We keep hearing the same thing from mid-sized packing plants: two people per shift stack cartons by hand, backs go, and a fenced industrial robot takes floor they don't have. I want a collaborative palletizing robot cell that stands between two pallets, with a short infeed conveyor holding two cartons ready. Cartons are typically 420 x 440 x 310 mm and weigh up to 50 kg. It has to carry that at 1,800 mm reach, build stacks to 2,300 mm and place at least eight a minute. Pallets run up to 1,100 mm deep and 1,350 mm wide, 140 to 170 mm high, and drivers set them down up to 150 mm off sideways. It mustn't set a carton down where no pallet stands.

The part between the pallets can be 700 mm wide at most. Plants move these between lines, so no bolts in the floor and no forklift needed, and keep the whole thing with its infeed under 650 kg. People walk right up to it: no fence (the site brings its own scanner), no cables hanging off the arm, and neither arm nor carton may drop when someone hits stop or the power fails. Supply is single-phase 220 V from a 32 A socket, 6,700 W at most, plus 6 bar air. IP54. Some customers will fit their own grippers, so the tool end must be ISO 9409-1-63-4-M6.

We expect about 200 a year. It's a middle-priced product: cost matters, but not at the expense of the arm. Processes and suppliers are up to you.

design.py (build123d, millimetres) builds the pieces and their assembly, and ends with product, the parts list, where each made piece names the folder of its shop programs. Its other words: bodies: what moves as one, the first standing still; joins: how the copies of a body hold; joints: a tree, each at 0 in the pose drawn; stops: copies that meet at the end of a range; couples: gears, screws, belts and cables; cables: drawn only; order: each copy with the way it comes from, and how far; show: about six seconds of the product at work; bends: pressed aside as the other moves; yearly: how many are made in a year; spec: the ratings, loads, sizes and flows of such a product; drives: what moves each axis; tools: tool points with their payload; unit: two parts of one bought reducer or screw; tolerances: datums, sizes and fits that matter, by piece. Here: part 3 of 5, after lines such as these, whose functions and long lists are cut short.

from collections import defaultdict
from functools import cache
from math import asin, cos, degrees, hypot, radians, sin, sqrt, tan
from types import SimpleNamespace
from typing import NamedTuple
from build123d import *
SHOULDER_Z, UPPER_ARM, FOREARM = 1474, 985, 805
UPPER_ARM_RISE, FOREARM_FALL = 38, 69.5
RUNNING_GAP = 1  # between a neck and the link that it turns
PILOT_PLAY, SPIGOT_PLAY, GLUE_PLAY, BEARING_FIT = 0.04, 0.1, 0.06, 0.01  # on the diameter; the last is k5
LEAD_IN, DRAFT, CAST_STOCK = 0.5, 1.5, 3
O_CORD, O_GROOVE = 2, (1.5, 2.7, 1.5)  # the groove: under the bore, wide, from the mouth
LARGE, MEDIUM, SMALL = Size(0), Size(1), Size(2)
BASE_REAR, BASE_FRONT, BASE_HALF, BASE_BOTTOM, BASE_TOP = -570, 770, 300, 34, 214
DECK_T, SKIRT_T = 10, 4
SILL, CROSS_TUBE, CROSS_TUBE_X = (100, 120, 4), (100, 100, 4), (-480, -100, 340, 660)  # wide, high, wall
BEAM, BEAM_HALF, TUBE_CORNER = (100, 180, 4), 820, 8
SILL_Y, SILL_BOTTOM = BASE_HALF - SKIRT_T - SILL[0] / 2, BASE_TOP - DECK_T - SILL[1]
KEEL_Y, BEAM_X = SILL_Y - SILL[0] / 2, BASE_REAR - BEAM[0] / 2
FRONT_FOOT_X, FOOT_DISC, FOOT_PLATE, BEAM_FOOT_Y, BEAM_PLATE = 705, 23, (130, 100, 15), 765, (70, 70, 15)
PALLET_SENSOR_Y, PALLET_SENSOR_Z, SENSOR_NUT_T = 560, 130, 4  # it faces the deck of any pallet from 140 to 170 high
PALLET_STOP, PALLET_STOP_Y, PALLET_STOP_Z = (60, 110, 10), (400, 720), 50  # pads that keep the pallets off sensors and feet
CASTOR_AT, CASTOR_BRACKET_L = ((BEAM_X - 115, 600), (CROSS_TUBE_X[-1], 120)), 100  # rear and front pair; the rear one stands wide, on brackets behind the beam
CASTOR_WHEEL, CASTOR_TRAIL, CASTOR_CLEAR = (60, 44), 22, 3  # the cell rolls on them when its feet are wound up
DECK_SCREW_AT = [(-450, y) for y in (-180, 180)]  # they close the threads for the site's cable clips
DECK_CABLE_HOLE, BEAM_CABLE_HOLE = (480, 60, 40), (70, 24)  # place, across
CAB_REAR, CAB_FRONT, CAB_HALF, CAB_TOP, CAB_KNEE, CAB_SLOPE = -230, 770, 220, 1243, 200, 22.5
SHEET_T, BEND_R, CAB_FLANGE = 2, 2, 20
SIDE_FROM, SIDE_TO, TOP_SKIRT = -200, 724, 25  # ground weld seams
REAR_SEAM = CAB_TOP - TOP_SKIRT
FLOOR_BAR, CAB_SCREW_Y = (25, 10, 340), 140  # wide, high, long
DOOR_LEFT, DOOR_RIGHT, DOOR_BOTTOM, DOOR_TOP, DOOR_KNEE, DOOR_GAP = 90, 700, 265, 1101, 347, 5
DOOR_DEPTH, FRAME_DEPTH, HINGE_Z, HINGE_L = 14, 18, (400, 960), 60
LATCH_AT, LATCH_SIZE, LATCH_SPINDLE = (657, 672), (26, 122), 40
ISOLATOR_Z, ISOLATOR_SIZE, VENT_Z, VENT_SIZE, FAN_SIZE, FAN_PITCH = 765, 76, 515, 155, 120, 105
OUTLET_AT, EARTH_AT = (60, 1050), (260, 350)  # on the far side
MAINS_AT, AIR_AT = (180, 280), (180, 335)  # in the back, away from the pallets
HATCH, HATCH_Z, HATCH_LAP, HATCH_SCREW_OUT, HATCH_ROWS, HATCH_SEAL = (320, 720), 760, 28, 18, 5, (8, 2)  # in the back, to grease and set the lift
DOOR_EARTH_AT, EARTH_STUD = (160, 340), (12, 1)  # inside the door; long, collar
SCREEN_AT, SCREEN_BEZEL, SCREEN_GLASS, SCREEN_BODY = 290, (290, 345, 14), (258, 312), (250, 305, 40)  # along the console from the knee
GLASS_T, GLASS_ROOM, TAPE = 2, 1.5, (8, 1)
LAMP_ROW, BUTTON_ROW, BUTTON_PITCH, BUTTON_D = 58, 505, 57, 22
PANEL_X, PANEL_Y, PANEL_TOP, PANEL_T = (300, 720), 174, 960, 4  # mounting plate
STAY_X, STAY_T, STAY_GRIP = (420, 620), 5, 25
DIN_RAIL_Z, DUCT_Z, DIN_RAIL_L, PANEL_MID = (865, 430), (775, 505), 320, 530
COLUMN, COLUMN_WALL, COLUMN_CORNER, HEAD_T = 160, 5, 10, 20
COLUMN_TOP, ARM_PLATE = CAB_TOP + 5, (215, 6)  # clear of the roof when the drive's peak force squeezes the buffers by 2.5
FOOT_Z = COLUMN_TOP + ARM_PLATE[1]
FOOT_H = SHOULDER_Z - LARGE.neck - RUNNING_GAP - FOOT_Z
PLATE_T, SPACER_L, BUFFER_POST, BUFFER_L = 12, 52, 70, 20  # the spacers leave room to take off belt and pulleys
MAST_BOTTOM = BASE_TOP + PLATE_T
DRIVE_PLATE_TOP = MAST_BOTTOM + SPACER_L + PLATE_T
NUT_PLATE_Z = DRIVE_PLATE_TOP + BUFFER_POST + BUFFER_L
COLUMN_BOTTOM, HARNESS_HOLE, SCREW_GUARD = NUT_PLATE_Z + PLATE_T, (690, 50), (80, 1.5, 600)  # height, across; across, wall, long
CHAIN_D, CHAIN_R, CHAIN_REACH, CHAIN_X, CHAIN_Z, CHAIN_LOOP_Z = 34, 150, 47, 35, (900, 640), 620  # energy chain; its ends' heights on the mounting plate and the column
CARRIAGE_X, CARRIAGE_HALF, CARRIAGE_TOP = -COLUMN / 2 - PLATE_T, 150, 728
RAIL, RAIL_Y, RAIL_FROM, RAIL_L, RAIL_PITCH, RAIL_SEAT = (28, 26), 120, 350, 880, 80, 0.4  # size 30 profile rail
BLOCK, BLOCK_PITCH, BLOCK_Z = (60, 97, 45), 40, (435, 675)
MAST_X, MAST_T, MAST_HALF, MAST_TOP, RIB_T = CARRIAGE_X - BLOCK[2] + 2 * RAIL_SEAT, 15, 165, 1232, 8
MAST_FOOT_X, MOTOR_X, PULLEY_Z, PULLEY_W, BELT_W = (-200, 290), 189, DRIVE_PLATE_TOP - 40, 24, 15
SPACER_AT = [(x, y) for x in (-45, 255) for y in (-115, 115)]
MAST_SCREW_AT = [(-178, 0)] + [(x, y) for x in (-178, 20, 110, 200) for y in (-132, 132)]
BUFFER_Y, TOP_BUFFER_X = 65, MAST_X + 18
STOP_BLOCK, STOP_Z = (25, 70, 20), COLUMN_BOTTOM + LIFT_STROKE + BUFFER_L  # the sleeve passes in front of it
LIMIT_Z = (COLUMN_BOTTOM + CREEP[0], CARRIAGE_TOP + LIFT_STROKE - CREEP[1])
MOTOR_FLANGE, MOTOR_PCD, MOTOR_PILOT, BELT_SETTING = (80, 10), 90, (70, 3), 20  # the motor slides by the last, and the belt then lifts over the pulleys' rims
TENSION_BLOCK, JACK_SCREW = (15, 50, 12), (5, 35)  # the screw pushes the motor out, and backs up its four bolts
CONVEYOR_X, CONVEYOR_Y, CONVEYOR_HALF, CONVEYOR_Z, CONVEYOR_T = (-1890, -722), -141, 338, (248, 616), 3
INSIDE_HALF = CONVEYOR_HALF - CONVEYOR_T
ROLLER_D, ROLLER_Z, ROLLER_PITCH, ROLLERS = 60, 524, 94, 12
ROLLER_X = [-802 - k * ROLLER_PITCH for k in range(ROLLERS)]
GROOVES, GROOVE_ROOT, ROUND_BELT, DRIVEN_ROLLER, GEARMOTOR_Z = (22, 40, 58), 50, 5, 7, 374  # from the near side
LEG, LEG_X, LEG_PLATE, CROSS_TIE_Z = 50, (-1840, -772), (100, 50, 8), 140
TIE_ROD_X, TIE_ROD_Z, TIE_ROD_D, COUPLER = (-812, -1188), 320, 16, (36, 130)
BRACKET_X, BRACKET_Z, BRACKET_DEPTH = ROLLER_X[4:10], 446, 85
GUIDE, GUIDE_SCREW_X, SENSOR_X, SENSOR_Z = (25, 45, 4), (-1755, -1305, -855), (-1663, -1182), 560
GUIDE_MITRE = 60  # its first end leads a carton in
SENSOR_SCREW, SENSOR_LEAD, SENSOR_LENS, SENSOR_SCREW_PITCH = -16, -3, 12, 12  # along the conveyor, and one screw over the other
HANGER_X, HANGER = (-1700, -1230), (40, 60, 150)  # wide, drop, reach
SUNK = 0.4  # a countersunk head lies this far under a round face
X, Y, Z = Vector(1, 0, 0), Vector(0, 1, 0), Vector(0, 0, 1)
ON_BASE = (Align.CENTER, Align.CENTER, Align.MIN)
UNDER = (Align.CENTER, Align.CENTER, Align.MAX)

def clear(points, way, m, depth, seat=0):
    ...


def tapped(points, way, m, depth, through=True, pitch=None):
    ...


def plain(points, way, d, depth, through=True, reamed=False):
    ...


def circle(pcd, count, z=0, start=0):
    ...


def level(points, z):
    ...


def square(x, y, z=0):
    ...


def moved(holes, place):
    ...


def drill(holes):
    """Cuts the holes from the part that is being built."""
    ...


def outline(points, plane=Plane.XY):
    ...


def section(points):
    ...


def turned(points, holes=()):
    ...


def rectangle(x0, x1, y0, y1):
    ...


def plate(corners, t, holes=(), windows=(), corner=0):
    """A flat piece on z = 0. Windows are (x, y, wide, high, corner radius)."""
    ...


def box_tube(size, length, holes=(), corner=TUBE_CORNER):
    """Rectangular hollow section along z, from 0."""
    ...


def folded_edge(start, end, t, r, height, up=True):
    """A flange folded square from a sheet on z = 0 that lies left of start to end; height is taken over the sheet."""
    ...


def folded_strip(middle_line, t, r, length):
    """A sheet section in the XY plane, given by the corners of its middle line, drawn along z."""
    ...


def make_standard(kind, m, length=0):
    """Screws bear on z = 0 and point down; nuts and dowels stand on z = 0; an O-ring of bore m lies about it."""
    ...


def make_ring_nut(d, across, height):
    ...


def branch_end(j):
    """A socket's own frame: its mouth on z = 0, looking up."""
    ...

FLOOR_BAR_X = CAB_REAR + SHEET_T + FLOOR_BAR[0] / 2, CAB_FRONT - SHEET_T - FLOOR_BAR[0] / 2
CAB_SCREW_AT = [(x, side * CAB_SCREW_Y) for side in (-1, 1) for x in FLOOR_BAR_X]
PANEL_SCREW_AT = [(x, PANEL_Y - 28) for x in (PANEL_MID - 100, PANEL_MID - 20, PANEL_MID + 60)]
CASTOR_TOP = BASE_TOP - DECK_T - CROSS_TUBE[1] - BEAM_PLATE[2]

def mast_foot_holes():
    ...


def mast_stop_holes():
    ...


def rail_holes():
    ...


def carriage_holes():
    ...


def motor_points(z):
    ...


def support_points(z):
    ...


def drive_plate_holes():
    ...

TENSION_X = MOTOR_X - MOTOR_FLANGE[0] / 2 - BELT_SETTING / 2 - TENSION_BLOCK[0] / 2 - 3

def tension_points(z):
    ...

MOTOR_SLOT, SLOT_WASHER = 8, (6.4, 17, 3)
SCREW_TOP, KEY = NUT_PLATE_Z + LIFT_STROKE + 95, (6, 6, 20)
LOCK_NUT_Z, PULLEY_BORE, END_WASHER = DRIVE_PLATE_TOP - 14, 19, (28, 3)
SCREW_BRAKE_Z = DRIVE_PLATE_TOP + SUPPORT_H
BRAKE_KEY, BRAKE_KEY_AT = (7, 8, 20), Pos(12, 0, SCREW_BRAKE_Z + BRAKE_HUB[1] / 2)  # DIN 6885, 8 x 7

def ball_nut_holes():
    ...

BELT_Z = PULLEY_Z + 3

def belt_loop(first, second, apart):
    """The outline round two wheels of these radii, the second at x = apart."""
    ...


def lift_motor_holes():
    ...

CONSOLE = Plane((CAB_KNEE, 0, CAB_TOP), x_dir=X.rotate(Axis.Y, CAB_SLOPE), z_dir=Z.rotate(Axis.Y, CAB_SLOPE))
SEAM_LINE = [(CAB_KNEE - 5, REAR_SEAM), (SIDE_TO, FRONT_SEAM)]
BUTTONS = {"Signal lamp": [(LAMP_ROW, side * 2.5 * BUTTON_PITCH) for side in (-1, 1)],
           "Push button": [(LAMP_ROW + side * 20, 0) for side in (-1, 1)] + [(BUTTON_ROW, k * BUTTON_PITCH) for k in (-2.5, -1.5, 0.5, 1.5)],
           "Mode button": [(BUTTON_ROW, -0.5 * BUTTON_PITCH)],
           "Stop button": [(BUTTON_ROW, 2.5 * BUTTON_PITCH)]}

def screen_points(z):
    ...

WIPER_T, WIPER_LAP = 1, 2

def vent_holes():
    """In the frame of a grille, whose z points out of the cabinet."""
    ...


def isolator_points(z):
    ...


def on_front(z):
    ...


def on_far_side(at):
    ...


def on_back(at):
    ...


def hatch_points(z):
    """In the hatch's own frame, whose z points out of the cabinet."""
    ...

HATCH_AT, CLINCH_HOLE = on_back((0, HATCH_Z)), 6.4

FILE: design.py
def door_outline(inset=0, hinge_inset=None):
    """The opening's five corners (x, z), drawn in by inset."""
    left, right, top = DOOR_LEFT + (inset if hinge_inset is None else hinge_inset), DOOR_RIGHT - inset, DOOR_TOP - inset
    knee = DOOR_KNEE - inset * tan(radians(CAB_SLOPE / 2))
    return [(left, DOOR_BOTTOM + inset), (right, DOOR_BOTTOM + inset), (right, top - (right - knee) * tan(radians(CAB_SLOPE))), (knee, top), (left, top)]


DOOR_SIDE_AT, FAR_SIDE_AT = Plane.XZ.offset(CAB_HALF - SHEET_T).location, Plane.XZ.offset(-CAB_HALF).location
GLANDS = {"Mains gland": (MAINS_AT, 25, 14), "Air inlet": (AIR_AT, 20, 10)}  # place, thread, bore


def side_panel(place, up, holes=()):
    """In the XZ plane of the cell; the holes are given in the cell's frame."""
    fold = BASE_TOP + SHEET_T + BEND_R
    with BuildPart() as panel:
        extrude(outline([(SIDE_FROM, fold), (SIDE_TO, fold), *SEAM_LINE[::-1], (SIDE_FROM, REAR_SEAM)]), SHEET_T)
        add(folded_edge((SIDE_FROM, fold), (SIDE_TO, fold), SHEET_T, BEND_R, CAB_FLANGE, up))
        drill(moved(holes, place.inverse()))
    return panel.part


def make_door_side():
    with BuildPart() as panel:
        add(side_panel(DOOR_SIDE_AT, False))
        extrude(outline(door_outline()), SHEET_T, mode=Mode.SUBTRACT)
    return panel.part


def make_far_side():
    holes = moved(vent_holes(), on_far_side(OUTLET_AT)) + moved(clear([(0, 0, 0)], -Z, 6, SHEET_T), on_far_side(EARTH_AT))
    return side_panel(FAR_SIDE_AT, True, holes)


def tray(corners, height, up):
    """A sheet with a flange on every side, and a relief at each corner."""
    spots = [Vector(p) for p in corners]
    with BuildPart() as sheet:
        extrude(outline(corners), SHEET_T)
        for a, b in zip(spots, spots[1:] + spots[:1]):
            relief = (b - a).normalized() * SHEET_T / 2
            add(folded_edge(a + relief, b - relief, SHEET_T, BEND_R, height, up))
    return sheet.part


def make_door():
    with BuildPart() as door:
        add(tray(door_outline(DOOR_GAP + BEND_R + SHEET_T), DOOR_DEPTH, False))
        with BuildSketch():
            with Locations(LATCH_AT):
                SlotOverall(LATCH_SIZE[1] - 5, LATCH_SIZE[0] - 5, rotation=90)
        extrude(amount=SHEET_T, mode=Mode.SUBTRACT)
    return door.part


HINGE_SCREW_AT = [(DOOR_LEFT + 8, z + step) for z in HINGE_Z for step in (-23, -8)]


def door_frame_holes():
    return clear(level(HINGE_SCREW_AT, 0), Z, 4, SHEET_T)


def make_door_frame():
    with BuildPart() as frame:
        add(tray(door_outline(-12), FRAME_DEPTH + SHEET_T, True))
        extrude(outline(door_outline(24, 34)), SHEET_T, mode=Mode.SUBTRACT)
        drill(door_frame_holes())
    return frame.part


def make_door_gasket():
    """A soft hollow profile, drawn solid and as fitted: the latch leaves 18 of its 26, with a push of 40 N."""
    with BuildPart() as gasket:
        with BuildSketch():
            add(outline(door_outline(9, 19)))
            add(outline(door_outline(23, 33)), mode=Mode.SUBTRACT)
        extrude(amount=FRAME_DEPTH)
    return gasket.part


HINGE_AT = Vector(DOOR_LEFT + DOOR_GAP / 2, -CAB_HALF + 2.2)
HINGE_BACK = FRAME_DEPTH + SHEET_T - 2.2


def hinge_threads():
    return tapped([(x - HINGE_AT.X, HINGE_BACK, z - HINGE_Z[0]) for x, z in HINGE_SCREW_AT[:2]], -Y, 4, 4)


@cache
def make_hinge_leaf():
    """The lower half, with the pin; it is screwed to the door frame."""
    with BuildPart() as leaf:
        revolve(section([(0, -HINGE_L / 2), (4.4, -HINGE_L / 2), (4.4, 0), (2.9, 0), (2.9, 20), (0, 20)]), Axis.Z)
        extrude(outline([(-2, 0), (0, 0), (0, HINGE_BACK - 4), (11, HINGE_BACK - 4), (11, HINGE_BACK), (-2, HINGE_BACK)]), HINGE_L / 2, dir=-Z)
        drill(hinge_threads())
    return leaf.part


@cache
def make_hinge_wing():
    """The upper half; it is welded to the door's edge."""
    with BuildPart() as wing:
        Cylinder(2.2, HINGE_L / 2, align=ON_BASE)
        extrude(outline(rectangle(0.5, DOOR_GAP / 2, 0.5, DOOR_DEPTH - 5)), HINGE_L / 2)
        Cylinder(1.5, 21, align=ON_BASE, mode=Mode.SUBTRACT)
    return wing.part


LATCH_DEPTH, TONGUE_T = FRAME_DEPTH + 2 * SHEET_T, 4


def latch_threads():
    return tapped([(0, -20, -16)], Z, 5, 10)


def make_latch():
    with BuildPart() as latch:
        with BuildSketch():
            SlotOverall(*LATCH_SIZE[::-1], rotation=90)
        extrude(amount=2)
        with BuildSketch():
            SlotOverall(LATCH_SIZE[1] - 6, LATCH_SIZE[0] - 6, rotation=90)
        extrude(amount=-16)
        with Locations((0, LATCH_SPINDLE)):
            add(turned([(0, -16), (12.1, -16), (12.1, -2), (16.1, -2), (16.1, 2), (0, 2)]), mode=Mode.SUBTRACT)
        drill(latch_threads())
    return latch.part


def spindle_threads():
    return tapped([(0, 0, LEAD_IN - LATCH_DEPTH - TONGUE_T)], Z, 6, 12)


def make_latch_spindle():
    with BuildPart() as spindle:
        revolve(section([(0, -LATCH_DEPTH), (12, -LATCH_DEPTH), (12, -2), (16, -2), (16, 2), (0, 2)]), Axis.Z)
        with Locations((0, 0, -LATCH_DEPTH)):
            Box(8, 8, TONGUE_T - LEAD_IN, align=UNDER)
        with Locations((0, 0, 2)):
            Box(2, 10, 2, align=UNDER, mode=Mode.SUBTRACT)
        drill(spindle_threads())
    return spindle.part


def make_latch_tongue():
    """Its ramps ride onto the frame, and draw the door against the gasket."""
    with BuildPart() as tongue:
        add(plate(rectangle(-9, 34, -9, 9), TONGUE_T, windows=[(0, 0, 8.1, 8.1, 0.1)], corner=5))
        for side in (-1, 1):
            extrude(outline([(side * 3, TONGUE_T), (side * 9, TONGUE_T), (side * 9, TONGUE_T - 2)], Plane.YZ.offset(12)), 22, dir=X, mode=Mode.SUBTRACT)
    return tongue.part


def make_latch_strap():
    """Drawn against the door's inside by one screw."""
    with BuildPart() as strap:
        extrude(outline([(-13, -SHEET_T), (-13, -19), (13, -19), (13, -SHEET_T), (11, -SHEET_T), (11, -17), (-11, -17), (-11, -SHEET_T)], Plane.XZ), 15, both=True)
        drill(clear([(0, 0, -19)], Z, 5, 2))
    return strap.part


def screen_threads():
    return tapped(screen_points(0), Z, 4, 10)


def make_screen():
    with BuildPart() as screen:
        with BuildSketch():
            RectangleRounded(*SCREEN_BEZEL[:2], 6)
        extrude(amount=SCREEN_BEZEL[2])
        fillet(screen.edges().group_by(Axis.Z)[-1], 3)
        with BuildSketch():
            RectangleRounded(*SCREEN_BODY[:2], 3)
        extrude(amount=-SCREEN_BODY[2])
        with Locations((0, 0, SCREEN_BEZEL[2])):
            Box(*(side + 2 * GLASS_ROOM for side in SCREEN_GLASS), GLASS_T + TAPE[1], align=UNDER, mode=Mode.SUBTRACT)
        drill(screen_threads())
    return screen.part


def make_screen_glass():
    with BuildPart() as glass:
        Box(*SCREEN_GLASS, GLASS_T, align=UNDER)
    return glass.part


def make_screen_tape():
    """The foam frame that the glass is bonded to."""
    with BuildPart() as tape:
        with BuildSketch(Plane.XY.offset(-GLASS_T)):
            Rectangle(*SCREEN_GLASS)
            Rectangle(*(side - 2 * TAPE[0] for side in SCREEN_GLASS), mode=Mode.SUBTRACT)
        extrude(amount=-TAPE[1])
    return tape.part


BUTTON_L = 42


@cache
def make_button(head):
    """22 mm panel device: flush, a lamp's dome or a stop's mushroom."""
    heads = {"flush": [(29, 0), (29, 3, 1), (22, 3), (22, 5, 1), (0, 5)], "dome": [(36, 0), (36, 8), (32, 16), (24, 22), (12, 26), (0, 27)],
             "mushroom": [(28, 0), (28, 2), (20, 2), (20, 5), (29, 5), (29, 9), (20, 12), (0, 13)]}
    return turned([(0, -BUTTON_L), (20, -BUTTON_L), (20, -14), (BUTTON_D, -14), (BUTTON_D, 0), *heads[head]])


def isolator_threads():
    return tapped(isolator_points(0), Z, 4, 7)


def make_isolator_face():
    with BuildPart() as face:
        with BuildSketch():
            RectangleRounded(ISOLATOR_SIZE, ISOLATOR_SIZE, 6)
        extrude(amount=9)
        Cylinder(29, 20, align=ON_BASE)
        drill(isolator_threads() + plain([(0, 0, 0)], Z, 10.1, 20))
    return face.part


def make_isolator_handle():
    with BuildPart() as handle:
        Cylinder(5, 40)
        with BuildSketch(Plane.XY.offset(20)):
            Circle(13)
            SlotCenterPoint((9, -9), (24, -24), 12)
        extrude(amount=20)
    return handle.part


def make_isolator():
    with BuildPart() as isolator:
        Box(62, 62, 4, align=UNDER)
        Box(36, 70, 60, align=UNDER)
        drill(clear(isolator_points(0), -Z, 4, 4) + plain([(0, 0, 0)], -Z, 10.1, 20))
    return isolator.part


def grille_threads():
    return tapped(square(FAN_PITCH, FAN_PITCH), Z, 4, 10)


@cache
def make_grille():
    with BuildPart() as grille:
        with BuildSketch():
            RectangleRounded(VENT_SIZE, VENT_SIZE, 5)
            RectangleRounded(VENT_SIZE - 16, VENT_SIZE - 16, 2, mode=Mode.SUBTRACT)
        extrude(amount=12)
        with BuildSketch(Plane.YZ):
            with GridLocations(14, 0, 10, 1):
                add(outline([(6, 3), (7, 5), (-6, 12), (-7, 10)]))
        extrude(amount=VENT_SIZE / 2 - 4, both=True)
        with Locations(*square(FAN_PITCH, FAN_PITCH)):
            Cylinder(4.5, 11, align=ON_BASE)
        drill(grille_threads())
    return grille.part


FAN_T = 25


def make_fan():
    with BuildPart() as fan:
        with BuildSketch():
            RectangleRounded(FAN_SIZE, FAN_SIZE, 6)
            Circle(FAN_SIZE / 2 - 3, mode=Mode.SUBTRACT)
            Circle(24)
            with PolarLocations(40, 7):
                Rectangle(36, 9)
        extrude(amount=-FAN_T)
        drill(clear(square(FAN_PITCH, FAN_PITCH), -Z, 4, FAN_T))
    return fan.part


def make_gland(name):
    _, d, bore = GLANDS[name]
    with BuildPart() as gland:
        revolve(section([(bore, -12), (d, -12), (d, 0), (d + 4, 0), (d + 4, 26, 4), (bore, 26)]), Axis.Z)
        add(make_ring_nut(d, d + 7, 6))
    return gland.part


PLUG_AT, PLUG_D, PLUG_L = Vector(BEAM_X - 230, 560, 33), 66, 140  # on the floor behind the beam


def make_mains_plug():
    """IEC 60309, 32 A, two poles and earth; the cable enters at z = 0."""
    with BuildPart() as plug:
        revolve(section([(0, 0), (30, 0, 2), (36, 25), (PLUG_D, 50), (PLUG_D, 95), (57, 95), (57, PLUG_L), (51, PLUG_L), (51, 100), (0, 100)]), Axis.Z)
        with Locations(*circle(25, 3, 100, 90)):
            Cylinder(3, 35, align=ON_BASE)
    return plug.part


def make_gland_nut(name):
    d = GLANDS[name][1]
    return make_ring_nut(d, d + 7, 6)


# ================================================================ electrics in the cabinet
class Device(NamedTuple):
    x: float
    z: float
    size: tuple  # wide, high, deep
    bought: str
    grams: int


RAIL_DEVICES = {
    "Breaker": Device(660, DIN_RAIL_Z[0], (36, 85, 72), "residual-current circuit breaker, two poles, 230 V C32, 30 mA type B", 240),
    "Control breaker": Device(400, DIN_RAIL_Z[1], (18, 85, 72), "circuit breaker, one pole and neutral, 230 V C6", 130),
    "First contactor": Device(612, DIN_RAIL_Z[0], (45, 85, 95), "safety contactor 40 A, coil 24 V", 520),
    "Second contactor": Device(562, DIN_RAIL_Z[0], (45, 85, 95), "safety contactor 40 A with mirror contact, coil 24 V", 520),
    "Safety relay": Device(520, DIN_RAIL_Z[0], (23, 100, 110), "safety controller 24 V, PL d: two-channel inputs for stop button, scanner and limit switches; instant and delayed outputs; safety over EtherCAT (FSoE)", 200),
    "Signal module": Device(470, DIN_RAIL_Z[0], (60, 100, 70), "EtherCAT module, 16 inputs and outputs, 24 V", 260),
    "Control supply": Device(404, DIN_RAIL_Z[0], (60, 110, 115), "switching power supply 230 V to 24 V 20 A, fused", 1300),
    "Terminal strip": Device(503, DIN_RAIL_Z[1], (180, 55, 48), "terminal strip with fuse and earth terminals", 450),
    "Output relay": Device(607, DIN_RAIL_Z[1], (23, 100, 110), "safety output relay, coil 24 V, two force-guided relays in series, five paths of 6 A and a check contact", 200),
    "Bus fuses": Device(647, DIN_RAIL_Z[1], (54, 70, 64), "fuse holder for 10 x 38 fuses, 440 V DC: 16 A, 6 A and one spare", 170),
}
PLATE_DEVICES = {
    "Controller": Device(625, 640, (130, 160, 70), "motion controller 24 V 30 W with EtherCAT and Modbus TCP", 1800),
    "Bus supply": Device(490, 640, (110, 180, 120), "rectifier 230 V to 310 V DC, 6 kW, with brake chopper", 5200),
    "Lift drive": Device(395, 640, (60, 170, 120), "servo drive 310 V DC 1 kW with safe torque off, safely limited speed and torque, and two safe brake outputs", 1600),
    "Braking resistor": Device(650, 315, (60, 137, 30), "braking resistor 30 ohm 200 W with thermal switch", 500),
    "Air unit": Device(370, 315, (70, 120, 60), "filter regulator G1/4 with lockable shut-off valve and 24 V pressure switch", 750),
}
CHAIN_AT, DIN_RAIL_H, EAR_T = (CHAIN_X + 2 * CHAIN_R, CHAIN_Z[0]), 7.5, 2
PANEL_AT = Plane.XZ.offset(-PANEL_Y - PANEL_T).location


def ear_points(size, z):
    return [Vector(0, side * (size[1] / 2 + 7), z) for side in (-1, 1)]


def strip_points(z):
    return [Vector(side * (DIN_RAIL_L / 2 - 8), 0, z) for side in (-1, 1)]


def panel_threads():
    points = [p + Vector(d.x, d.z) for d in PLATE_DEVICES.values() for p in ear_points(d.size, PANEL_T)]
    points += [p + Vector(PANEL_MID, z) for z in DIN_RAIL_Z + DUCT_Z for p in strip_points(PANEL_T)]
    return tapped(points + [p + Vector(CHAIN_AT) for p in chain_screw_points(PANEL_T)], -Z, 4, PANEL_T)


def make_mounting_plate():
    bend = 2 * PANEL_T
    corners = rectangle(PANEL_X[0] + bend, PANEL_X[1] - bend, BASE_TOP + bend, PANEL_TOP)
    with BuildPart() as panel:
        extrude(outline(corners), PANEL_T)
        add([folded_edge(corners[k], corners[(k + 1) % 4], PANEL_T, PANEL_T, height) for k, height in ((0, 47), (1, 26), (3, 26))])
        drill(panel_threads() + moved(clear(level(PANEL_SCREW_AT, BASE_TOP), Z, 6, PANEL_T), PANEL_AT.inverse()))
    return panel.part


@cache
def make_panel_stay():
    """A fork on the far side, which takes the mounting plate's top edge as the cabinet is lowered."""
    half, wall = PANEL_T / 2 + 0.3, CAB_HALF - SHEET_T - PANEL_Y - PANEL_T / 2
    side = [(half + 5, -STAY_GRIP), (half, 12 - STAY_GRIP), (half, 5)]
    return plate([(-18, STAY_GRIP), (-18, -STAY_GRIP), *[(-y, z) for y, z in side], *side[::-1], (wall, -STAY_GRIP), (wall, STAY_GRIP)], STAY_T)


def make_earth_stud():
    long, collar = EARTH_STUD
    return turned([(0, 0), (9, 0), (9, collar), (6, collar), (6, long, LEAD_IN), (0, long)])


@cache
def make_din_rail():
    """EN 60715, 35 x 7.5."""
    side = [(13.5, 0), (13.5, DIN_RAIL_H - 1), (17.5, DIN_RAIL_H - 1), (17.5, DIN_RAIL_H), (12.5, DIN_RAIL_H), (12.5, 1)]
    with BuildPart() as rail:
        extrude(outline(side + [(-y, z) for y, z in side[::-1]], Plane.YZ), DIN_RAIL_L / 2, both=True)
        drill(clear(strip_points(0), Z, 4, 1))
    return rail.part


@cache
def make_duct():
    with BuildPart() as duct:
        Box(DIN_RAIL_L, 30, 45, align=ON_BASE)
        with Locations((0, 0, 2)):
            Box(DIN_RAIL_L, 26, 45, align=ON_BASE, mode=Mode.SUBTRACT)
        with Locations((0, 0, 10)), GridLocations(20, 0, 15, 1):
            Box(8, 30, 45, align=ON_BASE, mode=Mode.SUBTRACT)
        drill(clear(strip_points(0), Z, 4, 2))
    return duct.part


def make_rail_device(name):
    """Its foot hooks behind the lips of the 35 mm rail."""
    wide, high, deep = RAIL_DEVICES[name].size
    with BuildPart() as device:
        with Locations((0, 0, 3)):
            Box(wide, high, deep - 15, align=ON_BASE)
            Box(wide, high / 2, deep - 3, align=ON_BASE)
        side = [(17, 0), (17, DIN_RAIL_H - 1), (17.5, DIN_RAIL_H - 1), (17.5, DIN_RAIL_H)]
        extrude(outline(side + [(-y, z) for y, z in side[::-1]], Plane.YZ), wide, both=True, mode=Mode.SUBTRACT)
    return device.part


def make_plate_device(name):
    wide, high, deep = size = PLATE_DEVICES[name].size
    with BuildPart() as device:
        Box(wide, high + 28, EAR_T, align=ON_BASE)
        Box(wide, high, deep, align=ON_BASE)
        with Locations((0, 0, deep)), GridLocations(0, high / 3, 1, 3):  # terminal blocks and ports
            Box(wide / 2, 14, 6, align=ON_BASE)
        drill(clear(ear_points(size, 0), Z, 4, EAR_T))
    return device.part


def chain_screw_points(z):
    return level([(0, -14), (0, 14)], z)


@cache
def make_chain_bracket():
    """It ends the energy chain, and clamps the lines in it."""
    with BuildPart() as bracket:
        Box(16, 40, EAR_T, align=ON_BASE)
        with BuildSketch(Plane.XZ):
            Rectangle(14, CHAIN_REACH, align=(Align.CENTER, Align.MIN))
            with Locations((0, CHAIN_REACH)):
                Circle(CHAIN_D / 2 + 4)
                Circle(CHAIN_D / 2 + 0.5, mode=Mode.SUBTRACT)
        extrude(amount=8, both=True)
        drill(clear(chain_screw_points(0), Z, 4, EAR_T))
    return bracket.part


# ================================================================ conveyor
LEG_Y, LEG_FROM, LEG_TO = CONVEYOR_HALF - LEG / 2, CASTOR_TOP - CASTOR_CLEAR + BEAM_PLATE[2], CONVEYOR_Z[0] - LEG_PLATE[2]  # the legs stand on castors
LEG_SCREW_X, FLANGE_SCREW_Y = 38, CONVEYOR_HALF - 30
BRACKET_FACE = CONVEYOR_Y - INSIDE_HALF + BRACKET_DEPTH  # where the gearmotor's flange lies
GEARMOTOR_X = ROLLER_X[DRIVEN_ROLLER]
CONVEYOR_SIDE_AT = {-1: Plane.XZ.offset(INSIDE_HALF - CONVEYOR_Y).location, 1: Plane.XZ.offset(-CONVEYOR_HALF - CONVEYOR_Y).location}


def through_side(side, points, m):
    """Screw holes from outside through the near (-1) or far (1) side plate, in the cell's frame."""
    return clear([(x, CONVEYOR_Y + side * CONVEYOR_HALF, z) for x, z in points], -Y * side, m, CONVEYOR_T)


def through_flange(side, xs, m):
    return clear([(x, CONVEYOR_Y + side * FLANGE_SCREW_Y, CONVEYOR_Z[0] + CONVEYOR_T) for x in xs], -Z, m, CONVEYOR_T)


def sensor_points():
    return [Vector(SENSOR_SCREW, side * SENSOR_SCREW_PITCH / 2) for side in (-1, 1)]


def conveyor_side_holes(side):
    holes = {"axle": through_side(side, [(x, ROLLER_Z) for x in ROLLER_X], 8), "tie": through_side(side, [(x, TIE_ROD_Z) for x in TIE_ROD_X], 8),
             "leg": through_flange(side, [x + step for x in LEG_X for step in (-LEG_SCREW_X, LEG_SCREW_X)], 8)}
    if side < 0:
        holes |= {"bracket": through_side(side, [(x, BRACKET_Z) for x in BRACKET_X], 5), "hanger": through_flange(side, HANGER_X, 6),
                  "guide": through_side(side, [(x, CONVEYOR_Z[1] - GUIDE[1] / 2) for x in GUIDE_SCREW_X], 4),
                  "sensor": through_side(side, [(x + p.X, SENSOR_Z + p.Y) for x in SENSOR_X for p in sensor_points()], 3), "lead": through_side(side, [(x + SENSOR_LEAD, SENSOR_Z) for x in SENSOR_X], 5),
                  "beam": through_side(side, [(x + SENSOR_LENS, SENSOR_Z) for x in SENSOR_X], 10)}
    return holes


def make_conveyor_side(side):
    fold = CONVEYOR_Z[0] + 2 * CONVEYOR_T
    with BuildPart() as sheet:
        with BuildSketch() as web:
            add(outline(rectangle(*CONVEYOR_X, fold, CONVEYOR_Z[1])))
            fillet(web.vertices().group_by(Axis.Y)[-1], 5)  # against cuts
        extrude(amount=CONVEYOR_T)
        add(folded_edge((CONVEYOR_X[0], fold), (CONVEYOR_X[1], fold), CONVEYOR_T, CONVEYOR_T, LEG, side > 0))
        drill(moved(sum(conveyor_side_holes(side).values(), []), CONVEYOR_SIDE_AT[side].inverse()))
    return sheet.part


LEG_TUBE, CROSS_TIE_L, LIGHT_CORNER = (LEG, LEG, 2), 2 * LEG_Y - LEG, 4


@cache
def make_leg():
    return box_tube(LEG_TUBE, LEG_TO - LEG_FROM, corner=LIGHT_CORNER)


@cache
def make_cross_tie():
    return box_tube(LEG_TUBE, CROSS_TIE_L, corner=LIGHT_CORNER)


def leg_plate_holes():
    return tapped([(x, FLANGE_SCREW_Y - LEG_Y, 0) for x in (-LEG_SCREW_X, LEG_SCREW_X)], Z, 8, LEG_PLATE[2])


@cache
def make_leg_plate():
    long, wide, t = LEG_PLATE
    return plate(rectangle(-long / 2, long / 2, -wide / 2, wide / 2), t, leg_plate_holes(), corner=3)


GUIDE_L, GUIDE_RAMP = CONVEYOR_X[1] - CONVEYOR_X[0], GUIDE[0] * tan(radians(GUIDE_MITRE))


def guide_holes():
    return tapped([(-GUIDE[0] / 2, 0, x - CONVEYOR_X[0]) for x in GUIDE_SCREW_X], X, 4, GUIDE[2])


def make_guide():
    half = GUIDE[0] / 2
    with BuildPart() as guide:
        add(box_tube(GUIDE, GUIDE_L, guide_holes()))
        extrude(outline([(-half, 0), (half, 0), (half, GUIDE_RAMP)], Plane.XZ), GUIDE[1], both=True, mode=Mode.SUBTRACT)
    return guide.part


TIE_ROD_L, TIE_ROD_THREAD = INSIDE_HALF - 35, 50


def tie_rod_holes():
    return tapped([(0, 0, 0)], Z, 8, 18, through=False)


def tie_rod_section():
    return [(0, 0), (TIE_ROD_D, 0, LEAD_IN), (TIE_ROD_D, TIE_ROD_L, 1.5), (0, TIE_ROD_L)]


@cache
def make_tie_rod():
    return turned(tie_rod_section(), tie_rod_holes())


def coupler_holes():
    return [h for side in (-1, 1) for h in tapped([(0, 0, side * COUPLER[1] / 2)], -Z * side, TIE_ROD_D, 40, through=False)]


@cache
def make_coupler():
    with BuildPart() as coupler:
        Box(COUPLER[0], COUPLER[0], COUPLER[1])
        drill(coupler_holes())
    return coupler.part


def axle_threads():
    return tapped([(0, 0, 0)], Z, 8, 18) + tapped([(0, 0, 2 * INSIDE_HALF)], -Z, 8, 18)


@cache
def make_roller_axle():
    end = 2 * INSIDE_HALF
    return turned([(0, 0), (15, 0), (15, 4.9), (12, 4.9), (12, end - 4.9), (15, end - 4.9), (15, end), (0, end)], axle_threads())


def cut_grooves(places):
    with Locations(*[(0, 0, z) for z in places]):
        add(turned([(GROOVE_ROOT, -ROUND_BELT / 2 - 0.1), (ROLLER_D + 2, -ROUND_BELT), (ROLLER_D + 2, ROUND_BELT), (GROOVE_ROOT, ROUND_BELT / 2 + 0.1)]), mode=Mode.SUBTRACT)


@cache
def make_roller():
    start, end = 5, 2 * INSIDE_HALF - 5
    with BuildPart() as roller:
        revolve(section([(12.1, start), (ROLLER_D, start, 1), (ROLLER_D, end, 1), (12.1, end), (12.1, end - 15), (ROLLER_D - 3, end - 15), (ROLLER_D - 3, 70), (12.1, 70)]), Axis.Z)
        cut_grooves(GROOVES)
    return roller.part


@cache
def make_round_belt(apart):
    r = (GROOVE_ROOT + ROUND_BELT) / 2
    with BuildPart() as belt:
        with BuildSketch(Plane.YZ.offset(apart / 2)):
            with Locations((r, 0)):
                Circle(ROUND_BELT / 2)
        sweep(path=belt_loop(r, r, apart))
    return belt.part


def gearmotor_points(z):
    return square(58, 58, z)


BRACKET_FROM, BRACKET_L = BRACKET_X[-1] - 25, BRACKET_X[0] - BRACKET_X[-1] + 50
BRACKET_AT = Location(Plane((BRACKET_FROM, 0, 0), x_dir=Y, z_dir=X))
GEARMOTOR_AT = Location(Plane((GEARMOTOR_X, BRACKET_FACE, GEARMOTOR_Z), x_dir=X, z_dir=Y))


def make_motor_bracket():
    """A Z section that carries the gearmotor and guards the belts from below."""
    t, shelf = CONVEYOR_T, BRACKET_Z - 22
    wall, face = CONVEYOR_Y - INSIDE_HALF + t / 2, BRACKET_FACE - t / 2
    with BuildPart() as bracket:
        add(folded_strip([(wall, BRACKET_Z + 16), (wall, shelf), (face, shelf), (face, GEARMOTOR_Z - 42)], t, t, BRACKET_L))
        with Locations((CONVEYOR_Y - INSIDE_HALF + GROOVES[2], shelf, GEARMOTOR_X - BRACKET_FROM)):
            Box(16, 2 * t, 80, mode=Mode.SUBTRACT)
        drill(moved(clear([(x, CONVEYOR_Y - INSIDE_HALF, BRACKET_Z) for x in BRACKET_X], Y, 5, t), BRACKET_AT.inverse()))
        drill(moved(clear(gearmotor_points(0), -Z, 6, t) + plain([(0, 0, 0)], -Z, 24, t), BRACKET_AT.inverse() * GEARMOTOR_AT))
    return bracket.part


def gearmotor_threads():
    return tapped(gearmotor_points(0), Z, 6, 14)

def make_gearmotor():
    with BuildPart() as motor:
        with BuildSketch():
            RectangleRounded(80, 80, 8)
        extrude(amount=55)
        revolve(section([(0, 55), (78, 55), (78, 150, 4), (0, 150)]), Axis.Z)
        drill(gearmotor_threads() + plain([(0, 0, 0)], Z, 12.1, 40))
    return motor.part


PULLEY_AT = GROOVES[2] - BRACKET_DEPTH
BELT_BORE, SHAFT_FLAT, HUB_D, HUB_END = 12, 5, 28, PULLEY_AT + 20


def make_gearmotor_shaft():
    """With a flat for the pulley's set screw."""
    with BuildPart() as shaft:
        add(turned([(0, PULLEY_AT - 8), (BELT_BORE - PILOT_PLAY, PULLEY_AT - 8, LEAD_IN), (BELT_BORE - PILOT_PLAY, 39.9), (0, 39.9)]))
        with Locations((SHAFT_FLAT, 0, HUB_END)):
            Box(BELT_BORE, BELT_BORE, 40, align=(Align.MIN, Align.CENTER, Align.MAX), mode=Mode.SUBTRACT)
    return shaft.part


def belt_pulley_thread():
    return tapped([(HUB_D / 2, 0, HUB_END - 6)], -X, 5, HUB_D / 2 - SHAFT_FLAT)


def make_belt_pulley():
    with BuildPart() as pulley:
        add(turned([(BELT_BORE, PULLEY_AT - 8), (ROLLER_D, PULLEY_AT - 8), (ROLLER_D, PULLEY_AT + 8), (HUB_D, PULLEY_AT + 8), (HUB_D, HUB_END), (BELT_BORE, HUB_END)], belt_pulley_thread()))
        cut_grooves([PULLEY_AT])
    return pulley.part


def carton_sensor_threads():
    return tapped(sensor_points(), Z, 3, 10)


@cache
def make_carton_sensor():
    with BuildPart() as sensor:
        Box(44, 22, 24, align=ON_BASE)
        with Locations((SENSOR_LENS, 0, 24)):
            Cylinder(7, 22, align=ON_BASE)
        drill(carton_sensor_threads())
    return sensor.part


@cache
def make_hanger():
    """A slotted bracket under the near side, for a scanner or a cable tray."""
    wide, drop, reach = HANGER
    t = CONVEYOR_T
    with BuildPart() as hanger:
        add(folded_strip([(18, -t / 2), (-22, -t / 2), (-22, t / 2 - drop), (-reach, t / 2 - drop)], t, t, wide))
        with BuildSketch(Plane.XZ.offset(drop)):
            with Locations((-reach / 2 - 15, wide / 2)):
                SlotOverall(reach - 65, 10)
        extrude(amount=-t, mode=Mode.SUBTRACT)
        drill(clear([(0, 0, wide / 2)], -Y, 6, t))
    return hanger.part


# ================================================================ where each piece goes, and in what order
PLACES, BODIES, STANDARD, JOINS = defaultdict(list), defaultdict(list, frame=[]), {}, []


def fit(name, body, *places):
    """Books copies of a piece on a body, and gives their names."""
    first = len(PLACES[name])
    PLACES[name] += places or [Location()]
    copies = [f"{name}-{k + 1}" for k in range(first, len(PLACES[name]))]
    BODIES[body] += copies
    return copies


def last(name, count=1):
    """The newest copies of a piece."""
    return [f"{name}-{k + 1}" for k in range(len(PLACES[name]))][-count:]


def placed(name, piece):
    return [place * piece for place in PLACES[name]]


def standard(name):
    return placed(name, make_standard(*STANDARD[name]))


def triple(vector):
    return [round(v, 4) + 0.0 for v in vector]


def up(place):
    return place.z_axis.direction


def put(copies, way=None, travel=60, **more):
    return [{"put": copies, **({"from": triple(way), "travel": travel} if way else {}), **more}]


def group(name, steps, way=None, travel=60):
    return [{"group": name, "steps": steps}, *put(["@" + name], way, travel)]


def join(kind, first, *others):
    JOINS.extend([a, b, kind] for a in first for copies in others for b in copies)


def pair(kind, first, second):
    JOINS.extend([a, b, kind] for a, b in zip(first, second))


def heads(holes, frame=Location()):
    """Where the screws of these holes bear."""
    return [frame * Location(Plane(h.at + h.way * (SUNK if h.sink else h.seat[1]), z_dir=-h.way)) for h in holes]


def fit_standard(name, body, places, kind, m, length=0):
    STANDARD[name] = (kind, m, length)
    return fit(name, body, *places)


def fasten(name, body, places, m, length=0, kind="ISO4762", travel=None):
    """Books standard screws, nuts or dowels, and gives a step for each direction that they come from."""
    ways = defaultdict(list)
    for copy, place in zip(fit_standard(name, body, places, kind, m, length), places):
        ways[tuple(triple(up(place)))].append(copy)
    return [step for way, copies in ways.items() for step in put(copies, way, travel or (length + 2 if length else 20))]


def at_each(points, frame=Location()):
    return [frame * Pos(p) for p in points]


def facing(origin, way, x_dir=None):
    return Location(Plane(origin, x_dir=x_dir, z_dir=way))


GROMMETS = {"Beam grommet": (BEAM_CABLE_HOLE[1], BEAM[2], 18), "Column grommet": (HARNESS_HOLE[1], COLUMN_WALL, 42)}  # hole, wall, bore


def build_base():
    under = BASE_TOP - DECK_T
    deck = fit("Deck", "frame", Pos(0, 0, under))
    sills = fit("Sill", "frame", *[facing((BASE_REAR, y, under - SILL[1] / 2), X, Y) for y in (-SILL_Y, SILL_Y)])
    tubes = fit("Cross tube", "frame", *[facing((x, KEEL_Y, under - CROSS_TUBE[1] / 2), -Y, X) for x in CROSS_TUBE_X])
    keels = fit("Keel", "frame", *[Plane.XZ.offset(y).location for y in (KEEL_Y - SKIRT_T, -KEEL_Y)])
    skirts = fit("Skirt", "frame", *[Plane.XZ.offset(y).location for y in (BASE_HALF - SKIRT_T, -BASE_HALF)])
    front = fit("Front plate", "frame", Plane.YZ.offset(BASE_FRONT - SKIRT_T).location)
    beam = fit("Beam", "frame", facing((BEAM_X, BEAM_HALF, BASE_BOTTOM + BEAM[1] / 2), -Y, X))
    front_feet, beam_feet = [(FRONT_FOOT_X, y) for y in (-SILL_Y, SILL_Y)], [(BEAM_X, y) for y in (-BEAM_FOOT_Y, BEAM_FOOT_Y)]
    plate_z, beam_plate_z = SILL_BOTTOM - FOOT_PLATE[2], BASE_BOTTOM + BEAM[2]
    plates = fit("Foot plate", "frame", *at_each(level(front_feet, plate_z)))
    beam_plates = fit("Beam foot plate", "frame", *at_each(level(beam_feet, beam_plate_z)))
    join("weld", deck, sills, tubes, skirts, front, beam)
    join("weld", sills, tubes, beam)
    join("weld", beam, beam_plates)
    pair("weld", sills * 2, keels + plates)
    stops = fit("Pallet stop", "frame", *[Pos(BASE_REAR, side * y, PALLET_STOP_Z) * Plane.YZ.location for side in (-1, 1) for y in PALLET_STOP_Y])
    castor_at = at_each(level([(x, side * y) for x, y in CASTOR_AT for side in (-1, 1)], CASTOR_TOP))
    brackets = fit("Castor bracket", "frame", *[facing((BASE_REAR - BEAM[0], side * CASTOR_AT[0][1], under - CROSS_TUBE[1] / 2), -X, Y) for side in (-1, 1)])
    pads = fit("Castor pad", "frame", *castor_at)
    join("weld", beam, stops, brackets)
    pair("weld", brackets + tubes[-1:] * 2, pads)
    frame = (put(deck) + put(sills, -Z, 130) + put(tubes, -Z, 180) + put(plates, -Z) + put(keels, -Z, 80) + put(skirts, -Z, 180) + put(front, X) + put(beam, -X)
             + put(beam_plates[:1], -Y, 100) + put(beam_plates[1:], Y, 100) + put(stops, X, 20) + put(brackets, -X) + put(pads, -Z))
    for k, at in enumerate(castor_at):
        frame += put(fit("Castor swivel", "frame", at) + fit("Castor", f"castor {k + 1}", at), -Z)
    feet = fit("Levelling foot", "frame", *at_each(level(front_feet + beam_feet, 0)))
    locks = fasten("Foot lock nut", "frame", [facing(p, -Z) for p in level(front_feet, plate_z)], 20, kind="ISO4032")
    inner_locks = fit_standard("Foot lock nut", "frame", at_each(level(beam_feet, beam_plate_z + BEAM_PLATE[2])), "ISO4032", 20)  # reached through the beam's ends
    locks += put(inner_locks[:1], -Y, 100) + put(inner_locks[1:], Y, 100)
    grommets = fit("Deck grommet", "frame", Pos(*DECK_CABLE_HOLE[:2], under)) + fit("Beam grommet", "frame", facing((BASE_REAR - BEAM[2], 0, BEAM_CABLE_HOLE[0]), X))
    pair("snap", grommets, deck + beam)
    frame += put(grommets[:1], Z, 20) + put(grommets[1:], X, 20) + fasten("Deck screw", "frame", at_each(level(DECK_SCREW_AT, BASE_TOP)), 4, 8, "ISO7380")
    plugs = fit("Beam plug", "frame", *[facing((BEAM_X, side * BEAM_HALF, BASE_BOTTOM + BEAM[1] / 2), Y * side, X) for side in (-1, 1)])
    join("press", beam, plugs)
    eyes = [facing((BASE_REAR, y, PALLET_SENSOR_Z), X) for y in (-PALLET_SENSOR_Y, PALLET_SENSOR_Y)]
    sensors = put(fit("Pallet sensor", "frame", *[at * Pos(0, 0, SENSOR_NUT_T) for at in eyes]), X, 70) + put(fit("Pallet sensor nut", "frame", *eyes), X, 20)
    return group("base", frame + locks + put(feet, -Z, 120) + sensors + put(plugs[:1], -Y) + put(plugs[1:], Y))


def build_lift():
    mast_at = Plane.YZ.offset(MAST_X - MAST_T).location
    foot, mast = fit("Mast foot", "frame", Pos(0, 0, BASE_TOP)), fit("Mast plate", "frame", mast_at)
    ribs = fit("Mast rib", "frame", *[Plane.XZ.offset(y).location for y in (MAST_HALF - RIB_T, -MAST_HALF)])
    join("weld", foot, mast, ribs)
    join("weld", mast, ribs)
    steps = group("mast", put(foot) + put(mast, Z) + put(ribs, X), Z)
    steps += fasten("Mast screw", "frame", heads(mast_foot_holes()[:len(MAST_SCREW_AT)], Pos(0, 0, BASE_TOP)), 10, 25)
    rail_at = [facing((MAST_X - RAIL_SEAT, y, RAIL_FROM), X, Y) for y in (-RAIL_Y, RAIL_Y)]
    steps += put(fit("Rail", "frame", *rail_at), X) + fasten("Rail screw", "frame", [p for at in rail_at for p in heads(rail_holes(), at)], 8, 25)
    for z in BLOCK_Z:
        steps += put(fit("Rail block", "column", *[at * Pos(0, z - RAIL_FROM) for at in rail_at]), Z, MAST_TOP - z + BLOCK[1])
    stop_at = Pos(MAST_X, 0, STOP_Z)
    steps += put(fit("Stop block", "frame", stop_at), X) + fasten("Stop screw", "frame", heads(mast_stop_holes(), mast_at), 8, 30)
    steps += put(fit("Limit switch", "frame", *[facing((CARRIAGE_X + PLATE_T / 2, CARRIAGE_HALF + 2, z), -Y) for z in LIMIT_Z]), Y, 20)
    steps += put(fit("Limit switch nut", "frame", *[facing((CARRIAGE_X + PLATE_T / 2, MAST_HALF, z), Y) for z in LIMIT_Z]), Y, 35)

    carriage_at, nut_at, plate_at, top_at = Plane.YZ.offset(CARRIAGE_X).location, Pos(0, 0, NUT_PLATE_Z), Pos(0, 0, DRIVE_PLATE_TOP - PLATE_T), Pos(0, 0, DRIVE_PLATE_TOP)
    tube, head = fit("Column", "column", Pos(0, 0, COLUMN_BOTTOM)), fit("Column head", "column", Pos(0, 0, COLUMN_TOP - HEAD_T))
    nut_plate, carriage = fit("Nut plate", "column", nut_at), fit("Carriage", "column", carriage_at)
    join("weld", tube, head, nut_plate, carriage)
    join("weld", nut_plate, carriage)
    guard, grommet = fit("Screw guard", "column", Pos(0, 0, COLUMN_BOTTOM)), fit("Column grommet", "column", facing((CHAIN_X, COLUMN / 2 - COLUMN_WALL, HARNESS_HOLE[0]), Y))
    join("weld", nut_plate, guard)
    join("snap", grommet, tube)
    chain_at = facing((CHAIN_X, COLUMN / 2, CHAIN_Z[1]), Y, X)
    column = put(nut_plate) + put(guard, Z) + put(tube, Z, SCREW_GUARD[2] + 20) + put(head, Z) + put(carriage, -X) + put(grommet, Y, 20)
    column += put(fit("Buffer", "column", Pos(TOP_BUFFER_X, 0, COLUMN_BOTTOM)), Z, 15)
    column += put(fit("Chain bracket", "column", chain_at), Y) + fasten("Chain screw", "column", at_each(chain_screw_points(EAR_T), chain_at), 4, 8, "ISO7380")
    screw, key_at = fit("Ball screw", "lift screw"), Pos(PULLEY_BORE / 2 - 0.5, 0, PULLEY_Z + PULLEY_W / 2)
    column += put(fit("Ball nut", "column", nut_at) + screw, -Z, SCREW_TOP - NUT_PLATE_Z + 10) + fasten("Ball nut screw", "column", heads(ball_nut_holes(), nut_at), 8, 25)
    brake_at = Pos(0, 0, SCREW_BRAKE_Z)
    column += put(fit("Brake key", "lift screw", BRAKE_KEY_AT), X, 10) + put(fit("Screw brake", "frame", brake_at) + fit("Screw brake disc", "lift screw", brake_at), -Z, 110)
    column += put(fit("Support bearing outer", "frame", top_at) + fit("Support bearing inner", "lift screw", top_at), -Z, 80)
    column += put(fit("Screw lock nut", "lift screw", Pos(0, 0, LOCK_NUT_Z)), -Z, 50)
    posts = at_each([(0, -BUFFER_Y, 0), (0, BUFFER_Y, 0)], top_at)
    drive = put(fit("Drive plate", "frame", plate_at)) + put(fit("Buffer post", "frame", *posts), Z, 15) + put(fit("Buffer", "frame", *[at * Pos(0, 0, BUFFER_POST) for at in posts]), Z, 15)
    motor_at = top_at * Pos(MOTOR_X, 0)
    shaft = fit("Lift motor shaft", "lift motor", Pos(MOTOR_X, 0))
    drive += put(fit("Lift motor", "frame", motor_at) + shaft, Z) + fasten("Lift motor screw", "frame", heads(lift_motor_holes(), motor_at), 6, 30)
    under = [motor_at * facing(p, -Z) for p in motor_points(-PLATE_T)]
    drive += put(fit("Slot washer", "frame", *under), -Z, 20) + fasten("Lift motor nut", "frame", [at * Pos(0, 0, SLOT_WASHER[2]) for at in under], 6, kind="ISO4032")
    block_at = top_at * Pos(TENSION_X, 0)
    drive += put(fit("Tension block", "frame", block_at), Z) + fasten("Tension block screw", "frame", at_each(tension_points(TENSION_BLOCK[2]), block_at), 6, 20)
    drive += fasten("Jack screw", "frame", [motor_at * facing((-MOTOR_FLANGE[0] / 2 - JACK_SCREW[1], 0, MOTOR_FLANGE[1] / 2), -X)], *JACK_SCREW, "ISO4026")
    column += group("lift drive", drive, -Z, 160) + fasten("Support screw", "frame", [top_at * facing(p, -Z) for p in support_points(-PLATE_T)], 6, 50)
    keys = fit("Key", "lift screw", key_at) + fit("Key", "lift motor", Pos(MOTOR_X, 0) * key_at)
    pulleys = fit("Screw pulley", "lift screw") + fit("Motor pulley", "lift motor", Pos(MOTOR_X, 0))
    column += put(keys, X, 10) + put(pulleys, -Z, 40) + put(fit("Lift belt", "frame", Pos(0, 0, BELT_Z)), in_place="wound")  # endless, slipped on with the motor slid in
    for body, x in (("lift screw", 0), ("lift motor", MOTOR_X)):
        column += put(fit("End washer", body, Pos(x, 0)), -Z) + fasten("Pulley screw", body, [facing((x, 0, PULLEY_Z - END_WASHER[1]), -Z)], 6, 16, "ISO7380")
    steps += put(fit("Plate spacer", "frame", *at_each(level(SPACER_AT, MAST_BOTTOM))), Z) + group("column", column, X, 500)
    steps += fasten("Carriage screw", "column", heads(carriage_holes(), carriage_at), 8, 20)
    return steps + fasten("Drive plate screw", "frame", heads(drive_plate_holes()[:len(SPACER_AT)], plate_at), 10, 75)


def on_panel(x, z):
    return PANEL_AT * Pos(x, z, PANEL_T)


def build_electrics():
    steps = put(fit("Mounting plate", "frame", PANEL_AT))
    rail_at, duct_at = [on_panel(PANEL_MID, z) for z in DIN_RAIL_Z], [on_panel(PANEL_MID, z) for z in DUCT_Z]
    rails = fit("Mounting rail", "frame", *rail_at)
    steps += put(rails + fit("Wiring duct", "frame", *duct_at) + fit("Chain bracket", "frame", on_panel(*CHAIN_AT)), -Y)
    seats = [at * Pos(p) for at in rail_at for p in strip_points(1)] + [at * Pos(p) for at in duct_at for p in strip_points(2)] + at_each(chain_screw_points(EAR_T), on_panel(*CHAIN_AT))
    for name, device in PLATE_DEVICES.items():
        steps += put(fit(name, "frame", on_panel(device.x, device.z)), -Y)
        seats += at_each(ear_points(device.size, EAR_T), on_panel(device.x, device.z))
    steps += fasten("Device screw", "frame", seats, 4, 6, "ISO7380")
    for name, device in RAIL_DEVICES.items():
        copy = fit(name, "frame", on_panel(device.x, device.z))
        join("snap", copy, [rails[DIN_RAIL_Z.index(device.z)]])
        steps += put(copy, -Y)
    return group("electrics", steps, Z) + fasten("Panel screw", "frame", at_each(level(PANEL_SCREW_AT, BASE_TOP + PANEL_T)), 6, 12)


DOOR_FACE = Plane.XZ.offset(CAB_HALF).location
SPINDLE_AT = DOOR_FACE * Pos(LATCH_AT[0], LATCH_AT[1] + LATCH_SPINDLE)


def build_cabinet():
    sides = fit("Door side", "frame", DOOR_SIDE_AT) + fit("Far side", "frame", FAR_SIDE_AT)
    front, back, top = fit("Cabinet front", "frame"), fit("Cabinet back", "frame"), fit("Cabinet top", "frame")
    frame_at = DOOR_SIDE_AT * Pos(0, 0, -FRAME_DEPTH - SHEET_T)
    frame = fit("Door frame", "frame", frame_at)
    join("weld", sides, front, back, top)
    join("weld", top, front, back)
    join("weld", frame, sides[:1])
    bars = fit("Floor bar", "frame", *[Pos(x, 0, BASE_TOP) for x in FLOOR_BAR_X])
    pair("weld", bars, back + front)
    stays = fit("Panel stay", "frame", *[facing((x, PANEL_Y + PANEL_T / 2, PANEL_TOP), X, Y) for x in STAY_X])
    join("weld", sides[1:], stays)
    nuts = fasten("Hatch nut", "frame", [HATCH_AT * facing(p, -Z) for p in hatch_points(-SHEET_T)], 5, kind="CLINCH")
    join("press", back, last("Hatch nut", len(hatch_points(0))))
    steps = put(sides[:1]) + put(frame, Y) + put(front, X) + group("back", put(back) + nuts, -X) + put(sides[1:], Y) + put(top, Z) + put(bars, -Z, 20) + put(stays, -Y, 20)
    wiper, gasket = fit("Column wiper", "frame", Pos(0, 0, CAB_TOP - SHEET_T - WIPER_T)), fit("Door gasket", "frame", frame_at * Pos(0, 0, SHEET_T))
    join("glue", wiper, top)
    join("glue", gasket, frame)
    steps += put(wiper, -Z, 30) + put(gasket, -Y, 30)

    console, behind = CONSOLE.location, CONSOLE.location * Pos(0, 0, -SHEET_T)
    screen_at = console * Pos(SCREEN_AT, 0)
    screen, (tape, glass) = fit("Screen", "frame", screen_at), (fit(name, "frame", screen_at * Pos(0, 0, SCREEN_BEZEL[2])) for name in ("Screen tape", "Screen glass"))
    join("glue", tape, screen, glass)
    steps += put(screen + tape + glass, up(console))
    steps += fasten("Screen screw", "frame", [screen_at * facing(p, -Z) for p in screen_points(-SHEET_T)], 4, 10)
    for name, points in BUTTONS.items():
        steps += put(fit(name, "frame", *at_each(level(points, 0), console)), up(console))
    steps += put(fit("Button nut", "frame", *[behind * facing(p, -Z) for p in level(sum(BUTTONS.values(), []), 0)]), -up(console), 45)
    at = on_front(ISOLATOR_Z)
    steps += put(fit("Isolator face", "frame", at) + fit("Isolator handle", "isolator", at), X) + put(fit("Isolator", "frame", at * Pos(0, 0, -SHEET_T)), -X)
    steps += fasten("Isolator screw", "frame", [at * facing(p, -Z) for p in isolator_points(-SHEET_T - 4)], 4, 12, travel=60)
    inlet, outlet = on_front(VENT_Z), on_far_side(OUTLET_AT)
    steps += put(fit("Grille", "frame", inlet), X) + put(fit("Grille", "frame", outlet), Y) + put(fit("Fan", "frame", inlet * Pos(0, 0, -SHEET_T)), -X)
    steps += fasten("Fan screw", "frame", [inlet * facing(p, -Z) for p in square(FAN_PITCH, FAN_PITCH, -SHEET_T - FAN_T)], 4, 35)
    steps += fasten("Grille screw", "frame", [outlet * facing(p, -Z) for p in square(FAN_PITCH, FAN_PITCH, -SHEET_T)], 4, 10)
    for name, (point, _, _) in GLANDS.items():
        steps += put(fit(name, "frame", on_back(point)), -X) + put(fit(name + " nut", "frame", on_back(point) * facing((0, 0, -SHEET_T), -Z)), X, 60)
    steps += fasten("Earth screw", "frame", [on_far_side(EARTH_AT)], 6, 12, "ISO7380")
    steps += fasten("Earth nut", "frame", [on_far_side(EARTH_AT) * facing((0, 0, -SHEET_T), -Z)], 6, kind="ISO4032")

    door, hinge_at = fit("Door", "door", DOOR_SIDE_AT), [Pos(HINGE_AT + Z * z) for z in HINGE_Z]
    wings, leaves = fit("Hinge wing", "door", *hinge_at), fit("Hinge leaf", "frame", *hinge_at)
    join("weld", door, wings)
    latch_at = DOOR_FACE * Pos(*LATCH_AT)
    leaf = put(door) + put(wings[:1] + leaves[:1], -X) + put(wings[1:] + leaves[1:], -X) + put(fit("Latch", "door", latch_at) + fit("Latch spindle", "latch", SPINDLE_AT), -Y)  # the latch onto a bead of sealant
    leaf += put(fit("Latch strap", "door", latch_at * Pos(0, -20)), Y) + fasten("Strap screw", "door", [latch_at * facing((0, -20, -19), -Z)], 5, 10)
    stud_at = DOOR_SIDE_AT * facing(DOOR_EARTH_AT, -Z)
    stud = fit("Earth stud", "door", stud_at)
    join("weld", door, stud)
    leaf += put(stud, Y, 20) + fasten("Earth nut", "door", [stud_at * Pos(0, 0, EARTH_STUD[1])], 6, kind="ISO4032")
    steps += group("door", leaf, -Y) + fasten("Hinge screw", "frame", heads(door_frame_holes(), frame_at), 4, 6, travel=60)
    tongue_at = SPINDLE_AT * Pos(0, 0, -LATCH_DEPTH - TONGUE_T)
    steps += put(fit("Latch tongue", "latch", tongue_at), Y, 20) + fasten("Tongue screw", "latch", [tongue_at * facing((0, 0, 0), -Z)], 6, 10, "ISO7380")
    steps = group("cabinet", steps, Z, CAB_TOP - BASE_TOP + 20)  # onto a bead of sealant
    screws, lane = fit_standard("Cabinet screw", "frame", at_each(level(CAB_SCREW_AT, BASE_TOP + FLOOR_BAR[1])), "ISO4762", 8, 20), -MAST_HALF - 20
    for copy, (x, y) in zip(screws, CAB_SCREW_AT):
        past_mast = [Y * (lane - y), X * (MAST_FOOT_X[0] - x), Z * 170, -Y * lane] if x > 0 else [Z * 170]
        steps += put([copy], path=[triple(move) for move in (Z * 80, *past_mast, -X * 120)])
    hatch, seal = fit("Hatch", "frame", HATCH_AT * Pos(0, 0, HATCH_SEAL[1])), fit("Hatch gasket", "frame", HATCH_AT)
    join("glue", seal, hatch)
    steps += group("hatch", put(hatch) + put(seal, X, 20), -X) + fasten("Hatch screw", "frame", at_each(hatch_points(HATCH_SEAL[1] + SHEET_T), HATCH_AT), 5, 10, "ISO7380")
    return steps + put(fit("Mains plug", "frame", facing(PLUG_AT, Y)), Z)


def housing_at(centre, axis, branch):
    return facing(centre, axis, axis.cross(branch))


UPPER_WAY, FORE_WAY = (-X).rotate(Axis.Y, UPPER_ARM_RISE), (-X).rotate(Axis.Y, -FOREARM_FALL)
BASE_AT = Z * SHOULDER_Z
SHOULDER_AT = BASE_AT - Y * (LARGE.branch + RUNNING_GAP + LARGE.neck)
ELBOW_AT = SHOULDER_AT + UPPER_WAY * UPPER_ARM
CORNER_AT = ELBOW_AT + Y * (MEDIUM.neck + RUNNING_GAP + MEDIUM.branch)
WRIST_AT = CORNER_AT + FORE_WAY * FOREARM
TOOL_AT = WRIST_AT - Y * (SMALL.neck + RUNNING_GAP + SMALL.branch)
CORNER = housing_at(CORNER_AT, -FORE_WAY, -Y)
HOUSINGS = {"Base": housing_at(BASE_AT, Z, -Y), "Shoulder": housing_at(SHOULDER_AT, -Y, UPPER_WAY), "Elbow": housing_at(ELBOW_AT, -Y, -UPPER_WAY),
            "Wrist": housing_at(WRIST_AT, Y, -FORE_WAY), "Tool": housing_at(TOOL_AT, Z, Y)}
SOCKETS = {"Base": Pos(0, 0, FOOT_Z + FOOT_H), "Shoulder": HOUSINGS["Base"] * branch_end(LARGE), "Elbow": CORNER * branch_end(MEDIUM),
           "Wrist": HOUSINGS["Tool"] * branch_end(SMALL), "Tool": Pos(TOOL_AT - Z * (SMALL.neck + RUNNING_GAP))}  # what each output is joined to
LINKS = {"Base": ("shoulder", "column"), "Shoulder": ("upper arm", "shoulder"), "Elbow": ("upper arm", "forearm"),
         "Wrist": ("forearm", "wrist"), "Tool": ("wrist", "gripper")}  # the bodies of its housing and of its output
CAP_POSTS = {}


def o_ring(name, body, frame, groove):
    root, start, end = groove
    return put(fit_standard(f"{name} O-ring", body, [frame * Pos(0, 0, (start + end) / 2)], "ORING", root, O_CORD), in_place="opened")  # stretched over its spigot
